We keep having to pass on tenders from city bus and tram operators, because we have nothing for their body shops. Changing a windscreen or a side panel there takes three people and a lot of swearing. They want a column bolted to the floor with a hand-guided arm that grips the panel by vacuum and carries its weight, so that one person can put it in place. I expect 150 a year. Panels weigh up to 45 kg, are curved, start at 1.2 x 0.8 m, and may be gripped 100 mm off centre. They lie flat on a pallet 200 mm above the floor and go in upright, with their centre up to 1.7 m high. We need 2.5 m of reach from the column's centre at every height, all the way round.

The bays are indoors and dusty. There's 0.8 x 0.8 m of concrete floor for the foot and 4.5 m of clear height, but the roof can't carry anything. The whole machine has to stay under 600 kg to get in. They have compressed air at 5 to 7 bar; electrical supply at the workplace is out because of solvents. The grip must hold twice the weight of an upright panel. If the air fails, the panel stays up for 5 minutes with an audible warning, and someone can still lower it. A parked arm must not wander off when somebody leans on any part of the tool with 80 N. The tender file needs conformity to EN 14238.

Price it mid-market: tenders score price, but also ten years of spares, so wear parts should be things a depot can order anywhere. We're the usual machine builder: saws, lasers, press brakes, welding, turning, milling, boring, grinding and a paint booth, with suppliers for castings, forgings, mouldings, extrusions, plating, hydraulics and pneumatics.

---

**What the arm has to carry**

I estimate the tool at 104 kg, the second arm with its wrist at 48 kg, the elbow at 31 kg and the lifting linkage at 57 kg.

- Lifting torque, arm level: (104 + 45 + 48 + 31) kg x 9.81 x 1.53 m + 57 x 9.81 x 0.77 m = 3.85 kN m.
- Overturning moment on the column, everything straight out: 149 kg at 3.08 m gives 4.5 kN m, and the arms and elbow add about 2. I use 6.5 kN m.
- Elbow bent square: the second arm and its load twist the upper arm and its lever with 2.4 kN m.

**Carrying the weight without a roof or a socket**

| Option | At the brief's limits | Verdict |
|---|---|---|
| Counterweight | 3.85 kN m on a 0.6 m tail needs 650 kg, over the limit for the whole machine; it can't follow the panel's 45 kg | out |
| Carriage on a mast | Rollers 0.5 m apart carry 13 kN each; friction of 0.01 is already 260 N at the operator's hands | out |
| Rope balancer on a jib | A panel gripped off centre swings the tool | out |
| Parallelogram with air cylinder | Tool stays level on ball bearings; pressure switches between empty and loaded | chosen |

The upper arm is 1,530 mm long and swings 35 degrees each way. A lever 250 mm below it keeps the elbow level. Beyond a 150 mm offset, the second arm adds 1,400 mm. Reach to the tool's axis is 3.08 m with the arm level and 2.80 m at both ends of its swing.

**The lift cylinder**

It pulls down a 300 mm tail behind the head. Level, it needs 3.85 / 0.30 = 12.8 kN; at the top its lever shortens faster than the load's, and it needs 13.2 kN. A 200 mm bore with a 40 mm rod has 30,160 mm2; at 5 bar, less 5% for seals, it gives 14.3 kN. A 160 mm bore would give 9 kN.

Two regulators balance the empty and the loaded tool. Vacuum at the cups selects the loaded one; the release button or a lost panel selects the other. Two tie rods run on through a yoke on the piston rod and carry lock nuts, so each site can shorten the stroke.

**Three slews, moved by hand and parked by springs**

Each turns on two taper roller bearings, back to back, clamped by a slotted nut. The main spindle is 100 mm at its lower seat: 6.5 kN m / 97,800 mm3 = 66 MPa. A rotary union brings air through it, so the head turns endlessly. Elbow and wrist turn 240 and 340 degrees against polyurethane buffers. At 300 degrees the elbow would bring the wrist within 0.73 m of the column's axis, and the tool's farthest corner, 0.92 m from the wrist, would hit the column. At 240 degrees the wrist stays 1.40 m away, which leaves more than 150 mm, room for a hand, between the tool and every part of column and head.

One caliper design serves all three discs. A 2,000 N spring on two linings with friction 0.4 gives:

| Axis | Radius | Holds | Push at the tool's farthest corner |
|---|---|---|---|
| Main | 258 mm | 413 N m | 103 N |
| Elbow | 188 mm | 301 N m | 130 N |
| Wrist | 133 mm | 213 N m | 231 N |

**Gripping a curved panel and standing it up**

Four 125 mm bell cups sit on two bars at the tips of a fork. Every cup slides, turns and swivels to suit the panel. At -70 kPa each pulls 645 N; with friction 0.5 an upright panel is held by 4 x 645 x 0.5 = 1,290 N against 441 N.

Two tandem cylinders turn one cross shaft, and links carry that motion to both tips, so the bars cannot twist the panel. At 5 bar they give at least 115 N m either way. The panel lies 110 mm from the tilt axis; gripped 100 mm off centre it asks 441 N x 0.149 m = 66 N m, and the bars and cups add a little.

**Frame tubes as the vacuum tank**

Beam, prongs and ladder are welded airtight and hold about 11 l. A leak of 0.8 l/min costs 7.3 kPa a minute. From -75 kPa a panel slips at about -24 kPa, after 7 minutes. A separate tank would add weight at full reach.

**Pieces, materials and processes**

At 150 a year, cut, turned and welded pieces need no tooling beyond fixtures.

| Family | Material | Process, and what it asks |
|---|---|---|
| Column, arms, fork, ladder | S355 tube | Sawn and welded; straight cuts and mitres |
| Decks, uprights, end plates | S355 plate | Laser-cut; pin holes sized after welding |
| Slew hubs, pivot bosses | S355 | Turned; seats finished after welding |
| Main spindle, pivot pins | 42CrMo4 | Turned, ground, blackened |
| Elbow and wrist spindles | C45 | Turned, ground, blackened |
| Lift barrel, covers, piston | Aluminium 6061-T6 | Turned; barrel honed and hard-anodised |
| Lift piston rod | C45 | Turned, ground, hard-chromed |
| Guards, valve boxes | DC01, 1.5 mm | Laser-cut and folded; open corners on the boxes |
| Bar clamps, swivel blocks | Aluminium 6061-T6 | Milled and slit |
| Handlebars | Stainless 304 tube | Bent |

The upper arm is 80 x 120 x 4 mm: 3.85 kN m / 49,900 mm3 = 77 MPa of bending, and 34 MPa of shear even if it takes the whole 2.4 kN m twist. The column, 219 x 6 mm, sees 31 MPa.

Bearings, seals, cups, foam, ejector, valves, brake and tilt cylinders are bought.

**Air lines and what happens when they fail**

The supply runs up inside the column to a 10 l tank behind a non-return valve. A 10 mm line, a brake line and eight 4 mm signal lines follow both arms and pass through the hollow elbow and wrist spindles.

A stop button, lost supply or a split run or enable tube vents the enable air. The lift is then shut off both ways, the brakes set, the tilt locks and the vacuum stays. A priority valve keeps the tank's last 4 bar for the whistle. A shrouded button under the head bleeds the cylinder through a 1.5 mm orifice and needs no supply.

**Assembly and service**

1. Anchor the column; bolt on disc and spindle.
2. Lower the head over it; add spacer, upper cone, nut and cap.
3. Pin on lever, upper arm and elbow, then the lift cylinder.
4. Hang the second arm, then the bench-built tool.
5. Pull the hoses; set pressures and stroke stops.

Calipers slide onto their discs from the side, so linings change without opening a bearing.

**Check against the brief**

| Target | Verdict |
|---|---|
| 45 kg at every height | To be tested: on estimated masses 14.3 kN against 13.2 at worst, a thin 8% at 5 bar, which must also cover the pressure lost in valves and hoses, the 1 kg that foam, larger cups and a wider elbow deck add, and the folding bar: 9.81 x 1.53 / 0.30 = 50 N for each kilogram at the tool. These must be added up before release; if they take more than the 0.4 bar left, the bore must grow |
| Reach 2.5 m, all round | Met: 2.80 m at worst, endless slew |
| Pallet at 200 mm; centre at 1.7 m | Heights met: cups reach about 60 mm; centre about 1.9 m. Working up there missed: the buttons are too high, see below |
| Panels from 1.2 x 0.8 m | Met: 125 mm cups cover about 0.99 x 0.67 m |
| 100 mm off centre | Met for tilting; on the smallest panel the cups must first be set closer together, as only 65 mm is left beyond them. Lengthwise it is 105 mm, to be checked on a curved panel; if it is short, the bars must move closer |
| Foot 0.8 x 0.8 m | Met: 0.7 x 0.7 m |
| 4.5 m clear height | Met: about 3.9 m with hoses |
| 600 kg | Met on estimate: the masses I estimate add up to 537 kg, over my own budget of 465 |
| Air only, 5 to 7 bar | No electrics: met. Lifting at 5 bar: open, see the first row. If the solvents make the bay an explosion zone, which the buyer must tell us, brakes and plastics need an ignition assessment |
| Grip twice the weight | Met: 2.9 at -70 kPa with the panel centred. Gripped 100 mm off centre, the worst cup would have only 1.9 with 110 mm cups; with 125 mm it has 1.9 x 125² / 110² = 2.45. That takes friction of 0.5, and twice the weight needs 0.41: to be tested on dusty panels, which may need wiping first |
| 5 minutes, warning, lowering | Holding: 7 minutes by estimate, a little more than 6 if gripped off centre, to be tested. Warning: missed at the start, as the whistle sounds only from about 0.7 to 8.3 minutes. The 10 l tank feeds it for 2 x 3.8 = 7.6 minutes, where 5 l would give out after 4.5. A valve on the supply must start it at once; the way of its tubes through the head's valve box has to be worked out. Lowering: met, needs no supply |
| Parked against 80 N | Sideways met: 103 N at worst. Up and down missed with the brake knob: the brakes don't act there, and only a stop button shuts the lift off. The knob must do so too, by a tube to the lift's blocking valve that has to be worked out, and the trapped air's give, in the tilt cylinders too, is to be tested |
| Dust | Pivot bearings sealed; slew bearings have a lip seal below and a felt ring above, where the cap alone would leave a 1 mm gap; to be tested. Missed at the valve boxes, which are not dust-tight: they need gaskets, closed corners, sealed hose entries and a filter that lets the valves' exhaust out. How to seal the entries round their bundles has to be worked out |
| EN 14238 | Not shown: to be checked clause by clause and load-tested, once the misses here are mended |
| Spares | Met for bearings, seals and cups. Missed for brake linings, brake cylinders and tandem cylinders, which are less common: find catalogue types, or ask the buyer whether a ten-year stock will do |
| Mid-market price | Not costed: quotes and shop hours are still to be gathered |

Weak spots:

- After a supply failure the grip falls below twice the weight in 3.7 minutes, or 2.4 if gripped off centre. Whether twice must last the 5 minutes is a question for the buyer; off centre it would take 11 x 5 / 2.4 = 23 l of reserve.
- With a panel's centre at 1.7 m, the release and second-hand buttons are already 2.1 m up and the tilt buttons 2.3 to 2.4 m; at full height the lower stop button is too. The stroke stops ease this but take up to 410 mm off the top, which costs the 1.7 m. These buttons, the brake knob at 2.3 m, the lift buttons and a stop must go on a bar that folds down below the fork for high work; its length has to be worked out.
- At full depth the second arm comes down to 1.45 m, head height. It has 20 mm of foam below and at the sides, which ends 340 mm short of the wrist's axis. Beyond it the arm's end, the wrist's stop blocks and its brake are bare metal, down to 1.39 m, and the tool hangs under only part of them: they need padding that leaves stops and brake free, which has to be worked out. The arm's push on a head must still be measured.
- Missed for panels of mixed weight: there is one loaded setting, so a panel of another weight means resetting a regulator in the head's valve box. A lighter one would rise by itself: the loaded pressure must build up only while the up button is held, and no further once the panel lifts, by a circuit to be worked out. The cups let go once the cylinder is under 3.6 bar, and the empty tool needs 3.4: at 590 N a bar, release would drop a hanging panel under 12 kg. That circuit must prevent this too.

Open points, not yet in the model that follows:

- Before release: the whistle's start, lift lock, folding bar, loaded pressure, release of light panels, dust-tight valve boxes, padding at the wrist, lift margin at 5 bar
- To ask the buyer: explosion zone, grip after a supply failure, stock of spares

design.py (build123d, millimetres) builds the pieces and their assembly, and ends with product, the parts list, where each made piece names the folder of its shop programs. Its other words: bodies: what moves as one, the first standing still; joins: how the copies of a body hold; joints: a tree, each at 0 in the pose drawn; stops: copies that meet at the end of a range; loops: pins that close a linkage; cables: drawn only; order: each copy with the way it comes from, and how far; show: about six seconds of the product at work; stands: false if it is held, hung or bolted down; mounted: what a wall, door or bench holds; carries: the load of its use; yearly: how many are made in a year; spec: the ratings, loads, sizes and flows of such a product; drives: what moves each axis; tools: tool points with their payload; tolerances: datums, sizes and fits that matter, by piece. Part 1 of 5:

FILE: design.py
"""Air-balanced column manipulator, 45 kg, with a forked four-cup vacuum tool."""

import functools
import math
from collections import namedtuple

from build123d import *


# Stock
SHEET, BEND_R = 1.5, 1.5
CAP_T, DISC_T, THIN_T, FORK_T, PLATE_T, THICK_T = 3, 5, 8, 10, 12, 20
WELD_GAP = 0.4  # a welded hub's play in its plate
LEAD = 0.5  # lead-in chamfer
RUN = 0.05  # running clearance, off the shaft
CLEAR = {5: 5.5, 6: 6.6, 8: 9, 10: 11, 12: 13.5, 16: 17.5}
G18, G14, G38, G12, G34 = (9.73, 0.907), (13.16, 1.337), (16.66, 1.337), (20.96, 1.814), (26.44, 1.814)  # ISO 228 pipe threads
Tube = namedtuple("Tube", "w h wall r")
LADDER, BEAM, PRONG, BOX = Tube(40, 40, 4, 6), Tube(60, 60, 4, 6), Tube(60, 60, 3, 5), Tube(80, 80, 4, 6)
ARM, LEVER = Tube(80, 120, 4, 6), Tube(80, 80, 3, 5)

# Fork
FORK_Z = 910
BEAM_Y, PRONG_X, PRONG_END = 150, 565, -742
PRONG_IN, PRONG_OUT = PRONG_X - PRONG.w / 2, PRONG_X + PRONG.w / 2
PRONG_L = BEAM_Y - BEAM.w / 2 - PRONG_END
FORK_TOP = FORK_Z + BEAM.h / 2
TIP_Y, SYNC_Y = -875, 30
RESERVE_X, RESERVE_PAD, RESERVE_HOLE = -270, 30, 30  # beam, prongs and ladder are welded airtight and hold the vacuum reserve
LADDER_HOLE, FOOT_PAD_HOLE = 12, 20  # from the beam into each side of the ladder
GUARD_TOP, GUARD_H, GUARD_LIP = 1000, 135, 59
GUARD_IN, GUARD_OUT, GUARD_NOSE, GUARD_BACK, GUARD_NOTCH = 577, 705, -945, 110, -770
GUARD_EDGE = [(PRONG_OUT + 2, GUARD_BACK), (665, GUARD_BACK), (GUARD_OUT, 70), (GUARD_OUT, -880), (650, GUARD_NOSE), (PRONG_OUT + 2, GUARD_NOSE)]
GUARD_SLOT, GUARD_PEEPS = (660, -375, 60, 8), [(656, -620), (678, -620)]
GALLOWS_Y, GALLOWS_SCREWS, GALLOWS_BEAM = (-70, -732), (590, 688), 12
CHEEK_L, CHEEK_H, CHEEK_R = 250, 50, 32  # the plate that carries a tip's hub

# Cup tilt, under the guards
TILT_POSE, TILT_RANGE = 16, 90
SHAFT_D, BUSH_OD, BUSH_L, BUSH_FLANGE, BUSH_WALL = 30, 34, 16, 42, 2
TILT_HUB_D, HUB_END, END_PLAY = 45, 633, 0.5
SYNC_PLAY, SYNC_SHIM = 0.1, 2  # the sync shaft runs in one bush at each end; its shim rings are picked to suit the welded width
THROUGH_X = PRONG_IN - 4  # hub and post pass through the prong and are welded on both sides
CRANK_R, CRANK_T, CRANK_HUB, CRANK_EYE, CRANK_PIN = 55, 15, 26, 18, 8
CRANK_X = HUB_END + BUSH_WALL + END_PLAY
SHAFT_END = CRANK_X + CRANK_T + 2.5
CRANK_POSE = TILT_POSE - TILT_RANGE / 2  # from upright, forward
RodEnd = namedtuple("RodEnd", "d ball_w eye_w eye_d ball_d reach thread pitch neck hexagon")
SMALL_END, LARGE_END = RodEnd(16, 21, 15, 38, 28.6, 64, 28, 1.5, 22, 8), RodEnd(30, 37, 25, 70, 50.8, 110, 51, 2, 40, 15)  # ISO 12240-4
CRANK_SHIM, CRANK_BOLT = 3, 16.05
LINK_X, RAM_X = CRANK_X - CRANK_SHIM - SMALL_END.ball_w / 2, 668
LINK_IN, LINK_THREAD = 22, 40
LINK_L = SYNC_Y - TIP_Y - 2 * (SMALL_END.reach - LINK_IN)
RAM_BORE, RAM_STROKE, RAM_E, RAM_CAP, RAM_BODY, RAM_EYE, RAM_EYE_W, RAM_ROD, RAM_WH = 50, 80, 65, 33, 316, 27, 20, 20, 37  # its ends to ISO 15552
RAM_WALL, LOCK_W, LOCK_H = 30, 40, 22  # the wall between its two pistons, and the block of its non-return valves
PIPE_D, PIPE_PITCH, PIPE_BOSS, THROTTLE_HEAD = 8, 20, 10, 12  # two pipes feed both stages in both directions
RAM_Y, RAM_Z, POST_D, POST_PIN = SYNC_Y - 493, 920, 25, 16

# Tips: box, cup bar, clamps and cups
BOX_LOW, BOX_HIGH = 35, 50
BOX_X = PRONG_OUT - BUSH_WALL - END_PLAY - BOX.h / 2
CLAMP_W, CLAMP_FRONT, CLAMP_BACK, CLAMP_H, CENTRE_H, SLIT = 44, 32, 36, 56, 70, 2
CLAMP_HOLE_Y, CENTRE_PITCH, PINCH_Y, PINCH_PITCH = 25, 40, -23, 32
BAR_X = BOX_X - BOX.h / 2 - CLAMP_W / 2
BAR_D, BAR_WALL, BAR_LOW, BAR_HIGH = 30, 3, 305, 372
CLAMP_PLAY = 0.1
CLAMP_BORE = BAR_D + CLAMP_PLAY
CUP_SETTINGS = [(306, 10, 9), (-272, 10, -3)]  # along the bar, turned inward, turned down
SWIVEL_W, SWIVEL_L, SWIVEL_TOP, SWIVEL_LOW, STEM_DROP, SWIVEL_PINCH = 32, 44, 14, 48, 22, 41
STEM_D, STEM_L, STEM_BORE, STEM_OUT, PORT_DEEP = 22, 116, 9, 90, 12
CUP_D, CUP_H, CUP_HEX_H, CUP_NECK, CUP_WELL = 125, 48, 7, 42, 32
CUP_GIVE = 10  # the vacuum draws the panel in this far, onto the cup's crown, 17 mm clear of the guard's nose

# Ladder, handlebars and controls
LADDER_X, BEND_Z, SLANT, FOOT_ANGLE, RUNG_Z = 100, 1780, 35, 45, 1690
FOOT_Z = FORK_TOP + THIN_T
KNEE_Z = FOOT_Z + BEAM_Y * math.tan(math.radians(FOOT_ANGLE))
LADDER_GAP = 2 * LADDER_X - LADDER.h
WRIST_Y = -480
SLANT_L = -WRIST_Y / math.cos(math.radians(SLANT))
CROWN_Z = BEND_Z - WRIST_Y * math.tan(math.radians(SLANT))
CROWN_W, CROWN_L = 260, 170
HANDLE_X, HANDLE_Y, HANDLE_D, HANDLE_WALL, HANDLE_R = 272, 120, 22, 2, 44
HANDLE_Z = KNEE_Z - HANDLE_Y * math.tan(math.radians(FOOT_ANGLE))
HANDLE_LEG, HANDLE_H = HANDLE_X - LADDER_X - LADDER.h / 2, RUNG_Z - HANDLE_Z
FOOT_HOLE = (HANDLE_Z - FOOT_Z) / math.sin(math.radians(FOOT_ANGLE))
GRIP_D, GRIP_L, SLEEVE_D, SLEEVE_HOLE, STRETCH = 30, 620, 16, 16.2, 0.7
PLUG_D, PLUG_L = HANDLE_D - 2 * HANDLE_WALL - 0.3, 90
RAIL_X, RAIL_W, RAIL_T, RAIL_END = 196, 25, 8, 14
HAND_W, HAND_T, HAND_PITCH, HAND_TAP = 62, 40, 36, 15
SIGNAL, HAND_PORT, HAND_STEP, PACK = 4, 18, 14, 28  # behind each rail the signal tubes run side by side, in three lanes and three layers
Hand = namedtuple("Hand", "length buttons head lanes")  # lanes: that of each port, from the top
STOP_BUTTON, BUTTON, KNOB, TWIN = Hand(58, (0,), 40, (2, 2)), Hand(58, (0,), 22, (0, 1)), Hand(58, (0,), 26, (0, 1)), Hand(116, (-28, 28), 22, (0, 1, 2))
LEFT_VALVES, RIGHT_VALVES = (1570, 1330, 1095), (1582, 1482, 1385, 1287, 1095)
REST_Y, REST_Z, REST_W, REST_H, REST_NOTCH, REST_PITCH, REST_BAR = 44, 1022, 154, 120, 48, 80, 30
REST_SCREW = 26
GAUGE_X, GAUGE_Z, GAUGE_D, GAUGE_H, GAUGE_PORT, TAB_W = 68, 1370, 63, 30, 20, 24
TIE_R, TIE_LIFT, TIE_X, LOOP_R = 15, 17, 556, 60
POST_TIES, BEAM_TIE, PRONG_TIE, ARM_TIES = (1680, 1400, 1150), 440, -420, (330, 800, 1270)
STRAP_W, STRAP_T, BUNDLE_D, BUNDLE_TIE, BAR_TIE, BAR_HOSE = 4.8, 1.3, 25, (250, 84, 960), 135, (4, 20)
FORK_RING, FORK_STRANDS, PACK_RING, PACK_TOP, PACK_BEND = 8.2, (162, 18, 234, 306), 11, 1765, 40  # places in a bundle are a radius and an angle
SIGNAL_RING, BRAKE_STRAND, ARM_BEND = 7.1, (8.1, 55), 40  # the bundle along the arms

# Valve boxes: one on the ladder, one on the head
Tray = namedtuple("Tray", "w l h holes")
TRAY_W, TRAY_L, TRAY_H, TRAY_AT, TRAY_BOLT = 370, 360, 130, 225, 90
RIVET_HOLE, RIVET_HEAD = 9, 1.5  # M6 rivet nut
LID_H, LID_PLAY, LID_SCREW_Y, LID_SCREW_Z, RELIEF = 28, 0.25, 120, 17, 1.5
ROWS, VALVE_L, VALVE_W, VALVE_H, VALVE_PITCH = range(-155, 98, 42), 90, 38, 44, 70
CHASSIS_T, CHASSIS_BAR, CHASSIS_X, CHASSIS_Y, SINK_D = 4, 24, 160, (-150, -40, 70), 11.2  # the plate under the valves, and its screws
VALVE_Z = SHEET + CHASSIS_T
PORT_Y, PORT_LOW, PORT_STEP, COLLAR = 9, 12, 20, 6
LOGIC_X, LOGIC_ROWS, LOGIC_L, LOGIC_W, LOGIC_H, LOGIC_PITCH, LOGIC_STEP = 150, (-17, 15, 47), 50, 28, 30, 36, 12  # the small valves at both sides
Valve = namedtuple("Valve", "minus plus features")  # the ports toward -x and +x with their tubes; what stands on top as (x, diameter, height)
Logic = namedtuple("Logic", "ports features")  # a small valve with its ports on top
SETTER = [(12, 18, 14)]
MANIFOLD = Valve({"amplifier": 12, "trim": 6, "load": 6, "no-load": 6}, {"in": 12, "tool": 10}, [])
PRIORITY, REGULATOR = Valve({"whistle": 4}, {"in": 12, "out": 12}, [(0, 30, 40)]), Valve({"in": 6}, {"out": 6}, [(-20, 34, 50), (23, 36, 24)])
AMPLIFIER = Valve({"out": 12, "in": 12}, {"pilot": 6}, [(0, 36, 22), (-32, 12, 14), (32, 12, 14)])
TRIM = Valve({"up": 4, "down": 4, "supply": 6}, {"in": 6, "out": 6}, [(-22, 26, 30), (22, 26, 30)])
SELECTOR = Valve({"gripped": 4, "unload": 4, "branch": 4}, {"load": 6, "no-load": 6, "out": 6}, [(-25, 24, 14), (25, 24, 14)])
TILT_VALVE = Valve({"right-raise": 8, "right-lower": 8, "in": 8}, {"left-lower": 8, "down": 4, "up": 4, "left-raise": 8}, [(-28, 14, 22), (28, 14, 22)])
FILTER = Valve({"in": 10, "right-lower": 8, "right-upper": 8, "gauge": 6}, {"left-upper": 8, "left-lower": 8, "grip": 4, "loss": 4}, [(0, 36, 60)])
VACUUM_VALVE, RELAY = Valve({"in": 10, "out": 10}, {"reserve": 8, "release": 4, "grip": 4}, [(0, 24, 20)]), Valve({"pilot": 4, "in": 6}, {"out": 6}, [(-25, 24, 14)])
EJECTOR, ALARM = Valve({"vacuum": 10, "sense": 6, "in": 10}, {}, [(10, 30, 70)]), Valve({"sense": 6}, {"in": 4}, [(-18, 30, 24), (25, 16, 50)])
TOOL_MANIFOLD = Valve({"relay": 6, "tilt": 8, "ejector": 10}, {"in": 10}, [])
TRIP, THRESHOLD = Logic({"in": 6, "out": 4}, SETTER), Logic({"sense": 6, "in": 4, "out": 4}, SETTER)
SWITCH, TIMER, SHUTTLE = Logic({"sense": 4, "in": 4, "out": 4}, SETTER), Logic({"in": 4, "out": 4}, SETTER), Logic({"loss": 4, "button": 4, "out": 4}, [])
ENABLE, BRANCH = [Logic(dict.fromkeys(names.split(), SIGNAL), []) for names in ("in second-hand speed brake grip loss arm", "in tilt pick-up")]
VALVES = {  # row by row, then the small valves
    "head": {"trim": TRIM, "priority": PRIORITY, "amplifier": AMPLIFIER, "selector": SELECTOR, "no-load": REGULATOR, "manifold": MANIFOLD, "load": REGULATOR,
             "trip": TRIP, "set-down": THRESHOLD, "release-timer": TIMER},
    "tool": {"tilt": TILT_VALVE, "filter": FILTER, "vacuum": VACUUM_VALVE, "relay": RELAY, "ejector": EJECTOR, "tool-manifold": TOOL_MANIFOLD, "alarm": ALARM,
             "two-hand": BRANCH, "enable": ENABLE, "shuttle": SHUTTLE, "grip": SWITCH, "loss": SWITCH, "grip-timer": TIMER}}
VALVE_SEATS = [*[(0, y, VALVE_PITCH) for y in ROWS], *[(s * LOGIC_X, y, LOGIC_PITCH) for y in LOGIC_ROWS for s in (1, -1)]]  # x, y and the pitch of the two screws
GROMMET_Y, GROMMET_Z, GROMMET_HOLE, GROMMET_BORE = -114, 35, 42, 36
LID_Z = TRAY_H + SHEET + 1
PILOTS = [(s * LID_SCREW_Y, LID_Z - LID_SCREW_Z, 3.2) for s in (-1, 1)]
CHASSIS_SCREWS, VALVE_SCREWS = [(s * CHASSIS_X, y) for y in CHASSIS_Y for s in (-1, 1)], [(x + s * pitch / 2, y) for x, y, pitch in VALVE_SEATS for s in (-1, 1)]
TRAY = Tray(TRAY_W, TRAY_L, TRAY_H, {
    "floor": [(a * LADDER_X, b * TRAY_BOLT, CLEAR[6]) for a in (-1, 1) for b in (-1, 1)] + [(x, y, CLEAR[5]) for x, y in CHASSIS_SCREWS],
    **{wall: [(GROMMET_Y, GROMMET_Z, GROMMET_HOLE), *PILOTS] for wall in ("+x", "-x")}, "+y": [(0, GROMMET_Z, GROMMET_HOLE)]})
LID = Tray(TRAY_W + 2 * (SHEET + LID_PLAY), TRAY_L + 2 * (SHEET + LID_PLAY), LID_H, {wall: [(s * LID_SCREW_Y, LID_SCREW_Z, 4.8) for s in (-1, 1)] for wall in ("+x", "-x")})

# Slew units, each measured up from the top of its brake disc
Taper = namedtuple("Taper", "code bore od width cone cup roller rollers angle lean apex middle grams")  # ISO 355
Slew = namedtuple("Slew", "lower upper hub_d hub_h land flange_d flange_t circle screws screw pitch nut_d nut_h tab_w tab_t disc_d")  # tab washers to DIN 5406
MAIN_LOWER, MAIN_UPPER = Taper(32920, 100, 140, 25, 25, 20, 9.5, 34, 12.4, 11.5, -285.7, 303.5, 1150), Taper(30216, 80, 140, 28.25, 26, 22, 14.1, 21, 16, 14.2, -203, 224.3, 1600)
ELBOW_TAPER, WRIST_TAPER = Taper(30212, 60, 110, 23.75, 22, 19, 11.8, 19, 14.9, 13.1, -170.2, 187.2, 880), Taper(30208, 40, 80, 19.75, 18, 16, 9.4, 17, 13.9, 12, -131, 144.4, 420)
MAIN = Slew(MAIN_LOWER, MAIN_UPPER, 165, 300, 115, 200, 22, 165, 8, 16, 2, 105, 15, 10, 1.75, 560)
ELBOW = Slew(ELBOW_TAPER, ELBOW_TAPER, 130, 190, 75, 150, 16, 120, 6, 10, 2, 80, 11, 8, 1.5, 420)
WRIST = ELBOW._replace(lower=WRIST_TAPER, upper=WRIST_TAPER, hub_d=100, hub_h=ARM.h + 2 * PLATE_T, land=50, pitch=1.5, nut_d=58, nut_h=9, tab_w=6, tab_t=1.25, disc_d=310)
HUB_Z, SEAL_W, LAND_Z, SHOULDER, DUST_T, DUST_HOLE, FELT_T = 45, 10, 58, 6, 6, 44, 3
DECK_Z = HUB_Z + PLATE_T
SPINDLE_BORE, SPIGOT_D, SPIGOT_L, PAD_T, UNION_TAP = 25, 60, 12, 24, 18
SEAT_FIT, CONE_PLAY, WAIST = 0.025, 0.03, 4  # as in a preset wheel hub, the cups are pressed in; the cones slide on, and the nut clamps them on a spacer
TUBE_PLAY, TUBE_WALL, TUBE_NOSE = 1, 4, 8  # that spacer, which is faced to suit its bearings for a light preload
SEAT_R, LAND_R = 1.5, 4  # a spindle's fillets
KEY_PLAY, KEY_DEEP, KEY_R, RELIEF_W, NUT_SLOT = 1, 4, 2.5, 4, 8
CAP_CORD, CAP_SQUEEZE, CAP_GROOVE_W, CAP_PLAY = 2, 0.4, 2.6, 0.2  # the O-ring that holds a dust cap

# Stops of elbow and wrist, a finger that turns with the spindle and two buffered blocks under the deck
Stop = namedtuple("Stop", "range r finger d h")  # the buffers' radius, the finger's width, a buffer's size
ELBOW_STOP, WRIST_STOP = Stop(240, 120, 22, 40, 30), Stop(340, 292, THICK_T, 30, 20)  # 85 J and 30 J squeeze a buffer by 30%
STOP_OD, STOP_ID, STOP_T, FINGER_R, FINGER_ROOT = 140, 96, 15, 136, 50
DOWEL_D, DOWEL_M6, DOWEL_HOLE = 10, 0.01, 9.99  # two take the elbow stop's 2270 N m from ring to pad, past the screws: 28 kN on each at most, against 70 kN
DOWEL_L = STOP_T + ELBOW.flange_t + DISC_T + PAD_T  # they stand on the second arm
DOWELS = [(s * ELBOW.circle / 2, 0) for s in (1, -1)]
BLOCK_L, STOP_Z, STOP_STUD, STOP_SCREW, STOP_GAP, NOSE_W = 40, 24, 12, 8, 5, 64
NOSE_END = WRIST_STOP.r + BLOCK_L / 2 + 10

# Disc brakes, the same on all three slews: a spring sets them and air lifts them
PAD_D, PAD_HOLE, PAD_IN, PAD_GAP, LINING_T, PLUNGER_L, PLUNGER_SEAT, PLUNGER_THREAD = 40, 20, 22, 0.5, 8, 40, 28, 12
TRACK_W, SKIM = 50, 0.5  # a disc's rim is machined true on both sides
LINING_Z = PAD_GAP - SKIM
JAW_SHIM = 1  # its thickness is picked at assembly, so that the disc runs midway between the linings
JAW_FLOAT, GUIDE_D, GUIDE_PLAY = 3, 14, 0.2  # caliper and cylinder rise together on four sleeves, as far as the lower lining has worn
JAW_TOP, BRAKE_FACE = HUB_Z - JAW_FLOAT, DECK_Z + JAW_SHIM
JAW_W, JAW_LIP, JAW_LOW, JAW_SLOT, JAW_THROAT, JAW_SCREW = 96, 23, 26, 10, 26, 8
BRAKE_BORE, BRAKE_ROD, BRAKE_E, BRAKE_L, BRAKE_PITCH, BRAKE_PORT, BRAKE_SPRING = 80, 20, 96, 70, 72, 8, 2000  # its face to ISO 21287
TONGUE_W = 104

# Parallelogram and second arm
ARM_L, ELBOW_OFFSET, SECOND_L, PIVOT_GAP, TAIL_L = 1530, 150, 1400, 250, 300
SWING, LIFT_POSE, HEADING = 35, -5, -30  # the fork goes from 170 to 1920 mm above the floor
PIN_D, PIN_HEAD, PIN_HEAD_H, PIN_SCREW, PIN_PLAY, SPACER_D = 30, 50, 8, 12, 0.02, 39
FORK_HOLE, SLEEVE_PROUD, SLEEVE_END = 40, 2, 8  # a pivot is clamped to one plate of its fork and slides in the other, which takes up the weld's pull
COLLAR_D, COLLAR_T, RIB_D, RIB_W, TAIL_FLANGE = 70, 6, 63, 10, (46, 2)  # collar and spacer lie centred in the boss until the pin is in
BALL_OD, BALL_W, BALL_SINK, BOSS_GAP = 72, 27, 7.5, 2.5  # bearing 4306: two rows, for the roll moment when the elbow is bent
Clip = namedtuple("Clip", "bore groove thick slot")
BALL_CLIP, GLAND_CLIP = Clip(BALL_OD, 75, 2.5, 2.65), Clip(50, 53, 2, 2.15)  # DIN 472
FORK_GAP, BOSS_D, BOSS_BORE = 146, 86, 65
BOSS_L = FORK_GAP - 2 * BOSS_GAP
BALL_SPAN = BOSS_L - 2 * BALL_SINK
ARM_START, EAR_R, EAR_L, EAR_END = 48, 56, 190, 28
TAIL_R, TAIL_EYE, TAIL_LAP, TAIL_END = 75, 35, 270, 45
TAIL_W = ARM.w + 2 * THIN_T
TIE_AT, TIE_W, TIE_T, TIE_PIN, TIE_SEAT, TIE_SEAT_L, TIE_BUSH = 450, 50, 10, 20, 25, 92, (23, 11.5, 30, 1.5)
TIE_PLAY = 0.2  # so that the links don't fight the parallelogram
BUFFER_D, BUFFER_L, BUFFER_PIN, BUFFER_X = 40, 110, 24, 50
TAIL_MEETS = math.radians(SWING) - math.asin((TAIL_R - TAIL_EYE) / TAIL_L)  # the slope of a tail plate's edge on its buffer
BUFFER_DROP = round((TAIL_R + BUFFER_D / 2 + BUFFER_X * math.sin(TAIL_MEETS)) / math.cos(TAIL_MEETS) + 0.5)
ELBOW_PIVOT, ELBOW_W, ELBOW_EYE, ELBOW_FRONT, ELBOW_BACK, SHELF_BACK = 125, 190, 45, 60, 150, 85
SECOND_BACK, SECOND_SHORT, WRIST_LAP, WRIST_W, HOSE_HOLE, HOSE_EXIT = 80, 62, 190, 130, 36, 1120
ARM_PAD_T, ARM_PAD_H, ARM_PAD_L = 20, 100, 1140  # the second arm's foam ends short of the wrist's stops

# Head and lift cylinder
PIVOT_Z, HEAD_W, HEAD_HALF, UPRIGHT_FOOT, UPRIGHT_EYE, WEB_H = 1015, 220, 120, 104, 55, 260
HEAD_TOP = HUB_Z + MAIN.hub_h
LUG_X, LUG_Z, LUG_R, LUG_ROOT = -275, 110, 30, -78
MOUNT_W, CABINET_Z = 30, 190
DECK_BACK, LOWERING_Z, SHROUD_D, SHROUD_H = LUG_X - LUG_R - 10, -30, 40, 22  # the lowering button hangs under the deck, 1.83 m above the floor
LIFT_BORE, LIFT_WALL, BARREL_L, LIFT_ROD, LIFT_ROD_L = 200, 5, 440, 40, 452  # the piston's bumpers take over from the arm's buffers after 3.6 mm
ROD_GROUND = LIFT_ROD - RUN - 0.04  # before its 20 microns of chrome
STUD_CORD, STUD_SEAT_D, STUD_SEAT_DEEP = 2.5, 28, 3.2  # the O-ring between rod and piston
END_D, END_T, END_SPIGOT, TIE_ROD_CIRCLE, TIE_ROD_L, TIE_ROD_END, PORT_R = 260, 24, 14, 236, 520, 16, 70
TIE_ROD_TURN, PORT_TURN, ORIFICE = 35, 215, 1.5  # turned so that the yoke passes the tail plates and the port's valves
# Stroke stops: two tie rods run on through a yoke on the piston rod, and carry a pair of lock nuts above it and below. They are drawn at full stroke,
# and set on site: 80 mm at the lower pairs takes 410 mm off the top, 80 mm at the upper pairs as much off the bottom.
STOP_ROD_L, YOKE_R, YOKE_END, YOKE_HOLE, STROKE_GAP = 1000, 45, 22, 16, 1
STROKE_BUFFER = (40, 14, 20)  # outside, hole, height
O_CORD, O_GROOVE_W, O_GROOVE_DEEP = 4, 5.4, 3.2
GUIDE_OD, GUIDE_L, GLAND_Z, GLAND_D, GLAND_W = 44, 20, 26, GLAND_CLIP.bore, 7
PISTON_H, PISTON_NUT, PISTON_POCKET, PISTON_POCKET_D, PISTON_STUD = 45, 24, 26, 60, 44  # stud and nut stay inside the piston
PISTON_GRIP = PISTON_H - PISTON_POCKET - 4  # the plain part of the stud
PISTON_SEAL, PISTON_BAND = (29, 10, 8), (7, 15, 1.5)  # groove: from the underside, width, depth
BUMPER_D, BUMPER_HOLE, BUMPER_T, ROD_THREAD = 110, 64, 8, 80
EYE_L, EYE_LOW, EYE_HIGH, EYE_SCREWS = 90, 28, 42, (66, 40)
EYE_W = TAIL_W - 2 * (PLATE_T + BUSH_WALL + END_PLAY)
BARREL_Z = EYE_HIGH + END_T
TANK_D, TANK_L, TANK_OFF, TANK_OUTLET, TANK_SENSE = 210, 320, 117, 20, 190
FUSE_H = 36

# Column
BASE_W, BASE_HOLE, ANCHOR_PITCH, ANCHOR_D = 700, 190, 310, 18  # eight M16 anchors
COLUMN_D, COLUMN_WALL, COLUMN_CAP = 219, 6, 250
GUSSETS, GUSSET_W, GUSSET_H, GUSSET_TOE, GUSSET_SNIPE = 8, 120, 420, 6, 12
GUSSET_KNEE, GUSSET_R = 50, 120  # the free edge is hollow, so that both toes run out softly
GUSSET_TURNS = [360 / GUSSETS * k for k in range(GUSSETS)]
INLET_Z, DUMP_Z, INLET_PAD, INLET_PITCH, INLET_HOLE_Z = 1300, 1480, (50, 110), 80, 1680

# Heights and places that follow from the links
WRIST_Z = CROWN_Z + PLATE_T + PAD_T + DISC_T
ELBOW_Z = WRIST_Z + DECK_Z + ARM.h + PAD_T + DISC_T
ARM_REACH, ARM_RISE = ARM_L * math.cos(math.radians(LIFT_POSE)), ARM_L * math.sin(math.radians(LIFT_POSE))
MAIN_Z = ELBOW_Z + ELBOW_PIVOT + PIVOT_GAP - ARM_RISE - PIVOT_Z
COLUMN_L = MAIN_Z - DISC_T - PAD_T - THICK_T

FOOT, TOP = (Align.CENTER, Align.CENTER, Align.MIN), (Align.CENTER, Align.CENTER, Align.MAX)
X, Y, Z = Vector(1, 0, 0), Vector(0, 1, 0), Vector(0, 0, 1)
SIDES = (1, -1)


# ---------------------------------------------------------------- shapes that several pieces share

def at(x=0, y=0, z=0, up=Z, along=None):
    """A place whose z points up and whose x points along."""
    return Plane((x, y, z), along or (Y if abs(up.X) > 0.9 else X), up).location


def polar(radius, angle):
    return radius * math.cos(math.radians(angle)), radius * math.sin(math.radians(angle))


def bolt_circle(diameter, count):
    return [polar(diameter / 2, 360 * (k + 0.5) / count) for k in range(count)]


def grid(dx, dy, x=0):
    return [(x + a * dx / 2, b * dy / 2) for a in SIDES for b in SIDES]


def mirrored(half):
    """A whole outline from its half above the x axis."""
    return [*half, *[(x, -y) for x, y in reversed(half)]]


def outline(points, radius=0):
    with BuildSketch() as sketch:
        Polygon(*points, align=None)
        if radius:
            fillet(sketch.vertices(), radius)
    face = sketch.face()
    return face if face.normal_at().Z > 0 else -face


def lobes(first, second, distance):
    """The outline round two circles, the second at that distance along x."""
    turn = math.degrees(math.acos((first - second) / distance))
    (ax, ay), (bx, by) = polar(first, turn), polar(second, turn)
    with BuildSketch() as sketch:
        with BuildLine():
            ThreePointArc((ax, ay), (-first, 0), (ax, -ay))
            Line((ax, -ay), (distance + bx, -by))
            ThreePointArc((distance + bx, -by), (distance + second, 0), (distance + bx, by))
            Line((distance + bx, by), (ax, ay))
        make_face()
    return sketch.face()


def plate(shape, thickness, holes=()):
    """A flat piece on z = 0 with through holes (x, y, diameter)."""
    with BuildPart() as part:
        extrude(shape, amount=thickness, dir=Z)
        for x, y, d in holes:
            with Locations((x, y, 0)):
                Cylinder(d / 2, thickness, align=FOOT, mode=Mode.SUBTRACT)
    return part.part


def turned(profile, fillets=()):
    """A round piece about z from its (diameter, z) corners; a third number chamfers that corner. Fillets are (diameter, z, radius)."""
    points = []
    for k, corner in enumerate(profile):
        here, ends = Vector(corner[0] / 2, corner[1]), [Vector(p[0] / 2, p[1]) for p in (profile[k - 1], profile[(k + 1) % len(profile)])]
        points += [here + (end - here).normalized() * corner[2] for end in ends] if len(corner) > 2 else [here]
    with BuildPart() as part:
        with BuildSketch(Plane.XZ) as section:
            Polygon(*[(p.X, p.Y) for p in points], align=None)
            for d, z, radius in fillets:
                fillet(section.vertices().sort_by_distance((d / 2, z))[0], radius)
        revolve(axis=Axis.Z)
    return part.part


def ring(od, bore, height, edge=0):
    broken = (edge,) if edge else ()
    return turned([(bore, 0, *broken), (od, 0, *broken), (od, height, *broken), (bore, height, *broken)])


def drilled(blank, holes):
    """The blank with holes (mouth, direction, diameter, depth); a fifth number is the tap drill's depth, with its point."""
    with BuildPart() as part:
        add(blank)
        for mouth, way, d, depth, *core in holes:
            with Locations(at(*mouth, up=way)):
                Cylinder(d / 2, depth, align=FOOT, mode=Mode.SUBTRACT)
                if core:
                    add(turned([(0, 0), (core_d(d), 0), (core_d(d), core[0]), (0, core[0] + 0.3 * core_d(d))]), mode=Mode.SUBTRACT)
    return part.part


PITCH = {5: 0.8, 6: 1, 8: 1.25, 10: 1.5, 12: 1.75, 16: 2, 24: 3, **dict((G18, G14, G38, G12, G34))}


def core_d(d):
    """The tap drill of a thread."""
    return {8: 6.8, 12: 10.2, G18[0]: 8.8, G14[0]: 11.8, G38[0]: 15.25, G12[0]: 19, G34[0]: 24.5}.get(d) or d - PITCH[d]


def tube(size, length, start=0, end=0):
    """Rectangular tube along x from 0, w along y; start and end are its mitres."""
    with BuildPart() as part:
        with BuildSketch(Plane.YZ.offset(-size.w)):
            RectangleRounded(size.w, size.h, size.r)
            RectangleRounded(size.w - 2 * size.wall, size.h - 2 * size.wall, size.r - size.wall, mode=Mode.SUBTRACT)
        extrude(amount=length + 2 * size.w)
        split(bisect_by=Plane((0, 0, 0), z_dir=(*polar(1, -start), 0)), keep=Keep.TOP)
        split(bisect_by=Plane((length, 0, 0), z_dir=(*polar(1, -end), 0)), keep=Keep.BOTTOM)
    return part.part


def across(size, x, d, y=0):
    """A hole along z through both walls of a tube."""
    return (x, y, size.h / 2), -Z, d, size.h


def folded(points, thickness=SHEET, radius=BEND_R):
    """The section of a strip whose outside runs through the points, turning right at each."""
    corners = [Vector(p) for p in points]
    inward = [(b - a).normalized().cross(Z) for a, b in zip(corners, corners[1:])]
    inner = [p + (a + b) * (thickness / (1 + a.dot(b))) for p, a, b in zip(corners, [inward[0], *inward], [*inward, inward[-1]])]
    with BuildSketch() as sketch:
        with BuildLine():
            FilletPolyline(*corners, radius=radius + thickness)
            Line(corners[-1], inner[-1])
            FilletPolyline(*inner[::-1], radius=radius)
            Line(inner[0], corners[0])
        make_face()
    return sketch.face()


def tray(size):
    """A sheet tray on z = 0 with four walls and open corners."""
    short = BEND_R + SHEET + RELIEF
    with BuildPart() as part:
        for plane, span, run in ((Plane.XZ, size.w, size.l), (Plane.YZ, size.l, size.w)):
            extrude(plane * folded([(span / 2, size.h), (span / 2, 0), (-span / 2, 0), (-span / 2, size.h)]), amount=run / 2 - short, both=True)
    mouths = {"floor": lambda u, v: ((u, v, 0), Z), "+x": lambda u, v: ((size.w / 2, u, v), -X), "-x": lambda u, v: ((-size.w / 2, u, v), X),
              "+y": lambda u, v: ((u, size.l / 2, v), -Y), "-y": lambda u, v: ((u, -size.l / 2, v), Y)}
    return drilled(part.part, [(*mouths[wall](u, v), d, SHEET) for wall, holes in size.holes.items() for u, v, d in holes])


def block(x0, x1, y0, y1, z0, z1):
    with BuildPart() as part:
        with Locations((x0, y0, z0)):
            Box(x1 - x0, y1 - y0, z1 - z0, align=Align.MIN)
    return part.part


def rectangle(w, h, radius):
    return outline(mirrored([(-w / 2, h / 2), (w / 2, h / 2)]), radius)


# ---------------------------------------------------------------- column

def make_base_plate():
    anchors = [(a * ANCHOR_PITCH, b * ANCHOR_PITCH, ANCHOR_D) for a in (-1, 0, 1) for b in (-1, 0, 1) if a or b]
    return plate(rectangle(BASE_W, BASE_W, 30), THICK_T, [*anchors, (0, 0, BASE_HOLE)])


COLUMN_HOLES = [((0, -COLUMN_D / 2, INLET_HOLE_Z - THICK_T), Y, HOSE_HOLE, 2 * COLUMN_WALL)]


def make_column():
    return drilled(ring(COLUMN_D, COLUMN_D - 2 * COLUMN_WALL, COLUMN_L), COLUMN_HOLES)


def make_gusset():
    knee = (GUSSET_KNEE, GUSSET_KNEE)
    with BuildPart() as part:
        with BuildSketch() as sketch:
            Polygon((0, GUSSET_SNIPE), (GUSSET_SNIPE, 0), (GUSSET_W, 0), (GUSSET_W, GUSSET_TOE), knee, (GUSSET_TOE, GUSSET_H), (0, GUSSET_H), align=None)
            fillet(sketch.vertices().sort_by_distance(knee)[0], GUSSET_R)
        extrude(amount=THIN_T)
    return part.part


def pad_holes(slew):
    return [((x, y, PAD_T), -Z, slew.screw, PAD_T) for x, y in bolt_circle(slew.circle, slew.screws)]


def make_column_cap():
    return drilled(ring(COLUMN_CAP, SPIGOT_D, PAD_T, 1), pad_holes(MAIN))


def make_inlet_pad():
    return plate(rectangle(*INLET_PAD, 5), PLATE_T, [(0, s * INLET_PITCH / 2, 8) for s in SIDES])


# ---------------------------------------------------------------- slew units

def hub_top(slew):
    return HUB_Z + slew.hub_h


def nut_z(slew):
    return hub_top(slew) - DUST_T - FELT_T - slew.nut_h


def upper_seat(slew):
    """The hub's shoulder under the upper bearing."""
    return nut_z(slew) - slew.tab_t - slew.upper.width


def spindle_top(slew):
    return hub_top(slew) - DUST_T - 1


def key_end(slew):
    """The lower end of the keyway for the tab washer."""
    return nut_z(slew) - slew.tab_t - 1.5


def flange_holes(slew):
    """Tapped at the wrist, where the tool is screwed on from below."""
    return [((x, y, 0), Z, slew.screw if slew is WRIST else CLEAR[slew.screw], slew.flange_t) for x, y in bolt_circle(slew.circle, slew.screws)]


def waist(slew):
    """The spindle's corners between its two bearing seats."""
    big, small, low, high = slew.lower.bore, slew.upper.bore, LAND_Z + slew.lower.width + 2, upper_seat(slew) - 4
    return [(big - CONE_PLAY, low), (big - WAIST, low + 3 * WAIST), (small - WAIST, high - 3 * WAIST), (small - CONE_PLAY, high)]


def spindle_fillets(slew):
    return [(slew.land, slew.flange_t, LAND_R), (slew.lower.bore - CONE_PLAY, LAND_Z, SEAT_R)]


def spindle(slew, port=0):
    """Spigot, flange, seal land, bearing seats, relief and fine thread on a hollow shaft."""
    d, top, thread, spigot = slew.upper.bore, spindle_top(slew), nut_z(slew) - 0.5, SPIGOT_D - RUN
    root = d - 1.5 * slew.pitch
    mouth = [(port, top), (port, top - UNION_TAP), (SPINDLE_BORE, top - UNION_TAP)] if port else [(SPINDLE_BORE, top, 1)]
    with BuildPart() as part:
        add(turned([(SPINDLE_BORE, -SPIGOT_L, 1), (spigot, -SPIGOT_L, 1), (spigot, 0), (slew.flange_d, 0, LEAD), (slew.flange_d, slew.flange_t, 1), (slew.land, slew.flange_t), (slew.land, LAND_Z, 1.5),
                    (slew.lower.bore - CONE_PLAY, LAND_Z), *waist(slew), (d - CONE_PLAY, thread - RELIEF_W), (root, thread - RELIEF_W), (root, thread), (d, thread), (d, top, 1.5), *mouth], spindle_fillets(slew)))
        with BuildSketch(Plane.XY.offset(key_end(slew))):
            with Locations((d / 2, 0)):
                RectangleRounded(2 * KEY_DEEP, slew.tab_w + KEY_PLAY, KEY_R)
        extrude(amount=top - key_end(slew), mode=Mode.SUBTRACT)
    return drilled(part.part, flange_holes(slew))


def cone_gap(slew):
    """From the lower cone to the upper."""
    return LAND_Z + slew.lower.cone, upper_seat(slew) + slew.upper.width - slew.upper.cone


def cone_spacer(slew):
    """A tube, with a nose where the upper bearing is the smaller."""
    big, small, (low, high) = slew.lower.bore, slew.upper.bore, cone_gap(slew)
    side = lambda more, neck: [(big + more, low), *[(big + more, neck - (big - small)), (small + more, neck)] * (big > small), (small + more, high)]
    return turned([*side(2 * TUBE_WALL, high - TUBE_NOSE / 2), *side(TUBE_PLAY, high - TUBE_NOSE)[::-1]])


def nipple_hole(slew):
    return (slew.hub_d / 2, 0, HUB_Z + round(2 * slew.hub_h / 3)), -X, 6, (slew.hub_d - slew.upper.od) / 2 + SHOULDER + 1


def hub(slew):
    """A thick tube with a bearing seat at each end, the seal below and the dust cap's step above."""
    od, top, bore, low = slew.upper.od - SEAT_FIT, hub_top(slew), slew.upper.od - 2 * SHOULDER, LAND_Z + slew.lower.width
    step = slew.upper.od + 4
    blank = turned([(od, HUB_Z, 1), (slew.hub_d, HUB_Z), (slew.hub_d, top), (step, top, LEAD), (step, top - DUST_T), (od, top - DUST_T, LEAD),
                    (od, upper_seat(slew)), (bore, upper_seat(slew)), (bore, low), (od, low)])
    return drilled(blank, [nipple_hole(slew)])


CAP_GROOVE = (DUST_T - CAP_GROOVE_W) / 2, (DUST_T + CAP_GROOVE_W) / 2


def cap_sizes(slew):
    """A dust cap's rim and the root of its O-ring groove."""
    step = slew.upper.od + 4
    return step - CAP_PLAY, step - 2 * (CAP_CORD - CAP_SQUEEZE)


def dust_cap(slew, hole):
    (d, root), (low, high) = cap_sizes(slew), CAP_GROOVE
    return turned([(hole, 0, 1), (d, 0, LEAD), (d, low), (root, low), (root, high), (d, high), (d, DUST_T), (hole, DUST_T, 1)])


def disc(slew, holes=()):
    """Solid outside its flange, so that no finger is caught under the caliper or a stop."""
    screws = [(x, y, CLEAR[slew.screw]) for x, y in bolt_circle(slew.circle, slew.screws)]
    with BuildPart() as part:
        add(plate(Face(Wire.make_circle(slew.disc_d / 2)), DISC_T, [(0, 0, SPIGOT_D + WELD_GAP), *screws, *holes]))
        with Locations((0, 0, 0), (0, 0, DISC_T - SKIM)):
            add(ring(slew.disc_d, slew.disc_d - 2 * TRACK_W, SKIM), mode=Mode.SUBTRACT)
    return part.part


def make_main_spindle():
    return spindle(MAIN, G34[0])  # G3/4 for the rotary union


def dowel_holes(thickness):
    """Reamed through stop ring, flange and pad together."""
    return [((x, y, thickness), -Z, DOWEL_HOLE, thickness) for x, y in DOWELS]


def make_elbow_spindle():
    return drilled(spindle(ELBOW), dowel_holes(ELBOW.flange_t))


def make_wrist_spindle():
    return spindle(WRIST)


def make_main_cone_spacer():
    return cone_spacer(MAIN)


def make_elbow_cone_spacer():
    return cone_spacer(ELBOW)


def make_wrist_cone_spacer():
    return cone_spacer(WRIST)


def make_main_hub():
    # Main and elbow seats are wider than the boring head reaches, so a planetary spindle grinds them in the standing weldment
    return hub(MAIN)


def make_elbow_hub():
    return hub(ELBOW)


def make_wrist_hub():
    return hub(WRIST)


def make_main_dust_cap():
    return dust_cap(MAIN, DUST_HOLE)


def make_elbow_dust_cap():
    return dust_cap(ELBOW, SPINDLE_BORE + 6)


def make_wrist_dust_cap():
    return dust_cap(WRIST, SPINDLE_BORE + 6)


DISC_CLAMPS = bolt_circle(MAIN.circle, 4)  # between the bolts: they hold it down on the mill


def make_main_brake_disc():
    return disc(MAIN, [(x, y, CLEAR[6]) for x, y in DISC_CLAMPS])


def make_elbow_brake_disc():
    return disc(ELBOW, [(x, y, CLEAR[DOWEL_D]) for x, y in DOWELS])


def make_brake_disc():
    return disc(WRIST)


def make_slew_pad():
    return drilled(ring(ELBOW.flange_d, SPIGOT_D, PAD_T, 1), [*pad_holes(ELBOW), *dowel_holes(PAD_T)])


TOOL_PAD_HOLES = [(mouth, down, CLEAR[d], depth) for mouth, down, d, depth in pad_holes(WRIST)]


def make_tool_pad():
    return drilled(ring(WRIST.flange_d, SPIGOT_D, PAD_T, 1), TOOL_PAD_HOLES)


def brake_r(slew):
    return slew.disc_d / 2 - PAD_IN


def make_stop_ring():
    """Dowelled to the elbow's flange and clamped by its six screws; its finger points along x."""
    with BuildSketch() as shape:
        Circle(STOP_OD / 2)
        add(outline(mirrored([(STOP_ID / 2, FINGER_ROOT / 2), (STOP_OD / 2, FINGER_ROOT / 2), (ELBOW_STOP.r - ELBOW_STOP.d / 2 - 2, ELBOW_STOP.finger / 2), (FINGER_R, ELBOW_STOP.finger / 2)]), 4))
    return plate(shape.face(), STOP_T, [(0, 0, STOP_ID), *[(x, y, CLEAR[ELBOW.screw]) for x, y in bolt_circle(ELBOW.circle, ELBOW.screws)], *[(x, y, DOWEL_HOLE) for x, y in DOWELS]])


def upright_plate(low, high):
    """A stop's outline, in radius from its buffer and in height."""
    return outline([(-BLOCK_L / 2, low), (BLOCK_L / 2, low), (BLOCK_L / 2, high), (-BLOCK_L / 2, high)])


def make_stop_block():
    return plate(upright_plate(STOP_Z - BLOCK_L / 2, HUB_Z), STOP_T, [(0, STOP_Z, STOP_SCREW)])


def make_stop_post():
    """The wrist's finger: it stands on the crown plate, outside the brake."""
    return plate(upright_plate(-DISC_T - PAD_T, HUB_Z - STOP_GAP), WRIST_STOP.finger)


def brake_holes(d, x=0):
    """For the plunger and the four guide sleeves."""
    return [(x, 0, PAD_D + 2), *[(u, v, d) for u, v in grid(BRAKE_PITCH, BRAKE_PITCH, x)]]


def deck(slew, back):
    """The plate round a hub's lower end, with a tongue for the brake; back is the upper half of its outline behind the tongue."""
    r = brake_r(slew)
    shape = outline(mirrored([*back, (r - BRAKE_PITCH / 2, TONGUE_W / 2), (r + TONGUE_W / 2, TONGUE_W / 2)]), 10)
    return plate(shape, PLATE_T, [(0, 0, slew.hub_d + WELD_GAP), *brake_holes(GUIDE_D, r)])


CALIPER_TAPS = [((x, y, JAW_TOP), -Z, JAW_SCREW, 18, 23) for x, y in grid(BRAKE_PITCH, BRAKE_PITCH)]
PAD_SEAT, SLOT_TOP = DISC_T + LINING_Z + LINING_T, (JAW_SLOT - DISC_T) / 2
PAD_BORE = ((0, 0, JAW_TOP), -Z, PAD_D, JAW_TOP + PAD_SEAT)


def make_brake_caliper():
    half = JAW_W / 2
    with BuildPart() as part:
        add(block(-half, half, -half, half, -JAW_LOW, JAW_TOP))
        add(block(-half, JAW_THROAT, -half, half, SLOT_TOP - JAW_SLOT, SLOT_TOP), mode=Mode.SUBTRACT)
        add(block(-half, -JAW_LIP, -half, half, -JAW_LOW, SLOT_TOP), mode=Mode.SUBTRACT)
    return drilled(part.part, [PAD_BORE, *CALIPER_TAPS])


def make_caliper_shim():
    return plate(rectangle(JAW_W, JAW_W, 3), JAW_SHIM, brake_holes(GUIDE_D + 0.5))


def make_caliper_sleeve():
    d, length = GUIDE_D - GUIDE_PLAY, BRAKE_FACE - JAW_TOP
    return turned([(CLEAR[JAW_SCREW], 0), (d, 0, LEAD), (d, length, LEAD), (CLEAR[JAW_SCREW], length)])


def make_brake_plunger():
    d, hole = PAD_D - 0.1, CLEAR[PLUNGER_THREAD]
    return turned([(PAD_HOLE, 0), (d, 0, LEAD), (d, PLUNGER_L, LEAD), (hole, PLUNGER_L), (hole, PLUNGER_SEAT), (PAD_HOLE, PLUNGER_SEAT)])


# ---------------------------------------------------------------- head

def make_head_deck():
    return deck(MAIN, [(DECK_BACK, TAIL_W / 2 + 12), (-HEAD_HALF, HEAD_W / 2), (HEAD_HALF, HEAD_W / 2)])


def make_head_plate():
    return plate(rectangle(2 * HEAD_HALF, HEAD_W, 5), THICK_T, [(0, 0, MAIN.hub_d + WELD_GAP)])


def make_head_upright():
    with BuildSketch() as shape:
        with BuildLine():
            Polyline((-UPRIGHT_EYE, PIVOT_Z), (-BUFFER_X - 28, PIVOT_Z - BUFFER_DROP), (-UPRIGHT_FOOT, HEAD_TOP + WEB_H), (-UPRIGHT_FOOT, HEAD_TOP), (UPRIGHT_FOOT, HEAD_TOP), (BUFFER_X + 28, PIVOT_Z - BUFFER_DROP), (UPRIGHT_EYE, PIVOT_Z))
            ThreePointArc((UPRIGHT_EYE, PIVOT_Z), (0, PIVOT_Z + UPRIGHT_EYE), (-UPRIGHT_EYE, PIVOT_Z))
        make_face()
    return plate(shape.face(), FORK_T, [(0, PIVOT_Z, FORK_HOLE), (0, PIVOT_Z - PIVOT_GAP, FORK_HOLE), *[(s * BUFFER_X, PIVOT_Z - BUFFER_DROP, CLEAR[12]) for s in SIDES], (0, HEAD_TOP + WEB_H / 2 + 20, 110)])


def make_head_web():
    return plate(rectangle(FORK_GAP, WEB_H, 2), THIN_T)


def make_cylinder_lug():
    top, eye = HEAD_TOP - THICK_T, LUG_Z + LUG_R
    with BuildSketch() as shape:
        with BuildLine():
            Polyline((LUG_X - LUG_R, LUG_Z), (LUG_X - LUG_R, DECK_Z), (LUG_ROOT, DECK_Z), (LUG_ROOT, top), (4 - HEAD_HALF, top), (4 - HEAD_HALF, eye + 25), (-HEAD_HALF - 20, eye), (LUG_X, eye))
            RadiusArc((LUG_X, eye), (LUG_X - LUG_R, LUG_Z), -LUG_R)
        make_face()
    return plate(shape.face(), PLATE_T, [(LUG_X, LUG_Z, PIN_D)])


BOX_BOLTS = grid(2 * LADDER_X, 2 * TRAY_BOLT)
MOUNT_L = HEAD_TOP - THICK_T - DECK_Z
MOUNT_HOLES = [((CABINET_Z - DECK_Z + s * TRAY_BOLT, 0, PLATE_T), -Z, 6, PLATE_T) for s in SIDES]


def make_mount_bar():
    return drilled(block(0, MOUNT_L, -MOUNT_W / 2, MOUNT_W / 2, 0, PLATE_T), MOUNT_HOLES)


HANGER_L = DECK_Z - LOWERING_Z + BUTTON.length / 2
HANGER_HOLES = [((DECK_Z - LOWERING_Z + s * HAND_PITCH / 2, 0, FORK_T), -Z, CLEAR[5], FORK_T) for s in SIDES]


def make_valve_hanger():
    return drilled(block(0, HANGER_L, -RAIL_W / 2, RAIL_W / 2, 0, FORK_T), HANGER_HOLES)


END_TAPS = {8: (18, 23), 12: (26, 33)}  # the depths of thread and tap drill


def tapped_ends(d, length):
    return [((0, 0, z), way, d, *END_TAPS[d]) for z, way in ((0, Z), (length, -Z))]


def make_buffer_pin():
    return drilled(turned([(0, 0), (BUFFER_PIN, 0, LEAD), (BUFFER_PIN, FORK_GAP, LEAD), (0, FORK_GAP)]), tapped_ends(PIN_SCREW, FORK_GAP))


def make_valve_box():
    return tray(TRAY)


def make_valve_box_lid():
    return tray(LID)


def chassis_outline():
    """A spine under the valves, with three bars out to the box's screws and a strip at each side for the small valves."""
    with BuildSketch() as shape:
        with Locations((0, (ROWS[0] + ROWS[-1]) / 2)):
            RectangleRounded(VALVE_L, ROWS[-1] - ROWS[0] + VALVE_W, 3)
        with Locations(*[(0, y) for y in CHASSIS_Y]):
            RectangleRounded(2 * CHASSIS_X + CHASSIS_BAR, CHASSIS_BAR, 5)
        with Locations(*[(s * LOGIC_X, (CHASSIS_Y[1] + CHASSIS_Y[2]) / 2) for s in SIDES]):
            RectangleRounded(LOGIC_L + 4, CHASSIS_Y[2] - CHASSIS_Y[1] + CHASSIS_BAR, 5)
    return shape.face()

def make_valve_chassis():
    """Countersunk from below for the valves' screws."""
    with BuildPart() as part:
        add(plate(chassis_outline(), CHASSIS_T, [(x, y, CLEAR[5]) for x, y in CHASSIS_SCREWS]))
        with Locations(*[at(x, y, 0, up=-Z) for x, y in VALVE_SCREWS]):
            CounterSinkHole(CLEAR[5] / 2, SINK_D / 2, CHASSIS_T, 90)
    return part.part


# ---------------------------------------------------------------- parallelogram, elbow and second arm

def arm_holes(size):
    return [((TIE_AT - ARM_START, size.w / 2, 0), -Y, TIE_SEAT, size.w)]


def make_upper_arm():
    return drilled(tube(ARM, ARM_L - 2 * ARM_START), arm_holes(ARM))


def make_parallel_lever():
    return drilled(tube(LEVER, ARM_L - 2 * ARM_START), arm_holes(LEVER))


def make_arm_ear():
    return plate(lobes(EAR_R + 2, EAR_END, EAR_L - EAR_END), THIN_T, [(0, 0, BOSS_D + WELD_GAP)])


def make_tail_plate():
    with BuildSketch() as shape:
        add(lobes(TAIL_R, TAIL_END, TAIL_LAP - TAIL_END))
        add(lobes(TAIL_R, TAIL_EYE, TAIL_L), rotation=180)
    return plate(shape.face(), THIN_T, [(0, 0, BOSS_D + WELD_GAP), (-TAIL_L, 0, FORK_HOLE)])


def make_pivot_boss():
    seat, groove, floor = BALL_OD - SEAT_FIT, BALL_SINK - BALL_CLIP.slot, BALL_SINK + BALL_W
    end = [(BOSS_BORE, floor), (seat, floor), (seat, BALL_SINK), (BALL_CLIP.groove, BALL_SINK), (BALL_CLIP.groove, groove), (seat, groove), (seat, 0, LEAD), (BOSS_D, 0, 1)]
    return turned([*end, *[(d, BOSS_L - z, *edge) for d, z, *edge in reversed(end)]])


SPACER_L, COLLAR_L = BALL_SPAN - 2 * BALL_W, BALL_SINK + BOSS_GAP
PIVOT_SLEEVE_L, TAIL_SLEEVE_L, NECK_L = COLLAR_L + FORK_T + SLEEVE_PROUD, (TAIL_W - LARGE_END.ball_w) / 2 + END_PLAY, FORK_T - 0.5


def make_bearing_spacer():
    low, high = (SPACER_L - RIB_W) / 2, (SPACER_L + RIB_W) / 2
    return turned([(PIN_D + 1, 0), (SPACER_D, 0), (SPACER_D, low), (RIB_D, low, 1), (RIB_D, high, 1), (SPACER_D, high), (SPACER_D, SPACER_L), (PIN_D + 1, SPACER_L)])


def make_pivot_collar():
    """From the fork's face to the bearing; its rim lies in the mouth of the boss."""
    return turned([(PIN_D + 1, 0), (COLLAR_D, 0, 1), (COLLAR_D, COLLAR_T, 1), (SPACER_D, COLLAR_T), (SPACER_D, COLLAR_L), (PIN_D + 1, COLLAR_L)])


def make_pivot_sleeve():
    """A cap over the pin's end, which the pin's screw draws against the bearing."""
    d, hole, top = FORK_HOLE - RUN, CLEAR[PIN_SCREW], PIVOT_SLEEVE_L + SLEEVE_END
    return turned([(PIN_D, 0, LEAD), (d, 0, LEAD), (d, top, LEAD), (hole, top), (hole, PIVOT_SLEEVE_L), (PIN_D, PIVOT_SLEEVE_L)])


def pin(grip, neck=0):
    """A headed pin, a little shorter than what it clamps, tapped for its end screw; the neck lies in the fork."""
    d, length = PIN_D - PIN_PLAY, grip - 0.5
    root = [(FORK_HOLE - RUN, 0), (FORK_HOLE - RUN, neck, 1)] if neck else []
    blank = turned([(0, -PIN_HEAD_H), (PIN_HEAD, -PIN_HEAD_H, 1), (PIN_HEAD, 0), *root, (d, neck), (d, length, 1.5), (0, length)])
    return drilled(blank, tapped_ends(PIN_SCREW, length)[1:])


def make_pivot_pin():
    return pin(FORK_GAP + 2 * FORK_T + SLEEVE_PROUD, NECK_L)


def make_cylinder_pin():
    return pin(TAIL_W)


def make_tail_spacer():
    """Pushed in from outside through a tail plate, up to the rod end's ball; z = 0 under its flange."""
    d, (flange, thick) = FORK_HOLE - RUN, TAIL_FLANGE
    return turned([(PIN_D, -thick, LEAD), (flange, -thick, LEAD), (flange, 0), (d, 0), (d, TAIL_SLEEVE_L, 1), (PIN_D, TAIL_SLEEVE_L, LEAD)])


TIE_JOURNAL = TIE_BUSH[1] + END_PLAY
TIE_PIN_L = TIE_SEAT_L + 2 * TIE_JOURNAL


def make_tie_pin():
    d, seat, far = TIE_PIN - TIE_PLAY, TIE_SEAT - 0.1, TIE_PIN_L - TIE_JOURNAL
    blank = turned([(0, 0), (d, 0, LEAD), (d, TIE_JOURNAL), (seat, TIE_JOURNAL), (seat, far), (d, far), (d, TIE_PIN_L, LEAD), (0, TIE_PIN_L)])
    return drilled(blank, tapped_ends(8, TIE_PIN_L))


def make_tie_link():
    return plate(lobes(TIE_W / 2, TIE_W / 2, PIVOT_GAP), TIE_T, [(x, 0, TIE_BUSH[0]) for x in (0, PIVOT_GAP)])


def make_elbow_deck():
    half = ELBOW_W / 2 + 10  # wide enough for the stop blocks
    return deck(ELBOW, [(-ELBOW_BACK, half), (ELBOW_FRONT + 12, half)])


def make_elbow_shelf():
    return plate(rectangle(2 * SHELF_BACK, ELBOW_W, 10), PLATE_T, [(0, 0, ELBOW.hub_d + WELD_GAP)])


def make_elbow_end_plate():
    step, top, back = hub_top(ELBOW) - PLATE_T, ELBOW_PIVOT + PIVOT_GAP, -ELBOW_OFFSET - ELBOW_EYE
    with BuildSketch() as shape:
        with BuildLine():
            Polyline((back, top), (back, ELBOW_PIVOT - 20), (-ELBOW_BACK, DECK_Z), (ELBOW_FRONT, DECK_Z), (ELBOW_FRONT, step), (-SHELF_BACK, step), (-SHELF_BACK, step + PLATE_T), (ELBOW_EYE - ELBOW_OFFSET, top))
            ThreePointArc((ELBOW_EYE - ELBOW_OFFSET, top), (-ELBOW_OFFSET, top + ELBOW_EYE), (back, top))
        make_face()
    return plate(shape.face(), FORK_T, [(-ELBOW_OFFSET, ELBOW_PIVOT, FORK_HOLE), (-ELBOW_OFFSET, top, FORK_HOLE), (-30, (DECK_Z + step) / 2, 100)])


SECOND_TUBE = SECOND_BACK + SECOND_L - SECOND_SHORT
SECOND_HOLES = [((SECOND_BACK + x, 0, ARM.h / 2), -Z, HOSE_HOLE, ARM.wall) for x in (0, HOSE_EXIT)]


def make_second_arm():
    return drilled(tube(ARM, SECOND_TUBE), SECOND_HOLES)


def tube_cap(size):
    return plate(rectangle(size.w - 2, size.h - 2, size.r - 1), CAP_T)


def make_arm_cap():
    return tube_cap(ARM)


def make_lever_cap():
    return tube_cap(LEVER)


def make_wrist_deck():
    return deck(WRIST, [(-NOSE_END, ARM.w / 2 - 10), (-WRIST_LAP, ARM.w / 2 - 10), (-50, WRIST_W / 2), (50, WRIST_W / 2)])


def make_wrist_shelf():
    return plate(lobes(WRIST_W / 2, ARM.w / 2 - 12, WRIST_LAP - 28), PLATE_T, [(0, 0, WRIST.hub_d + WELD_GAP)])


# ---------------------------------------------------------------- lift cylinder

def make_lift_cylinder_barrel():
    od = LIFT_BORE + 2 * LIFT_WALL
    return turned([(LIFT_BORE + 2, 0), (od, 0), (od, BARREL_L), (LIFT_BORE + 2, BARREL_L), (LIFT_BORE, BARREL_L - 3), (LIFT_BORE, 3)])


END_H = END_T + END_SPIGOT
O_GROOVE_Z = (END_SPIGOT - O_GROOVE_W) / 2
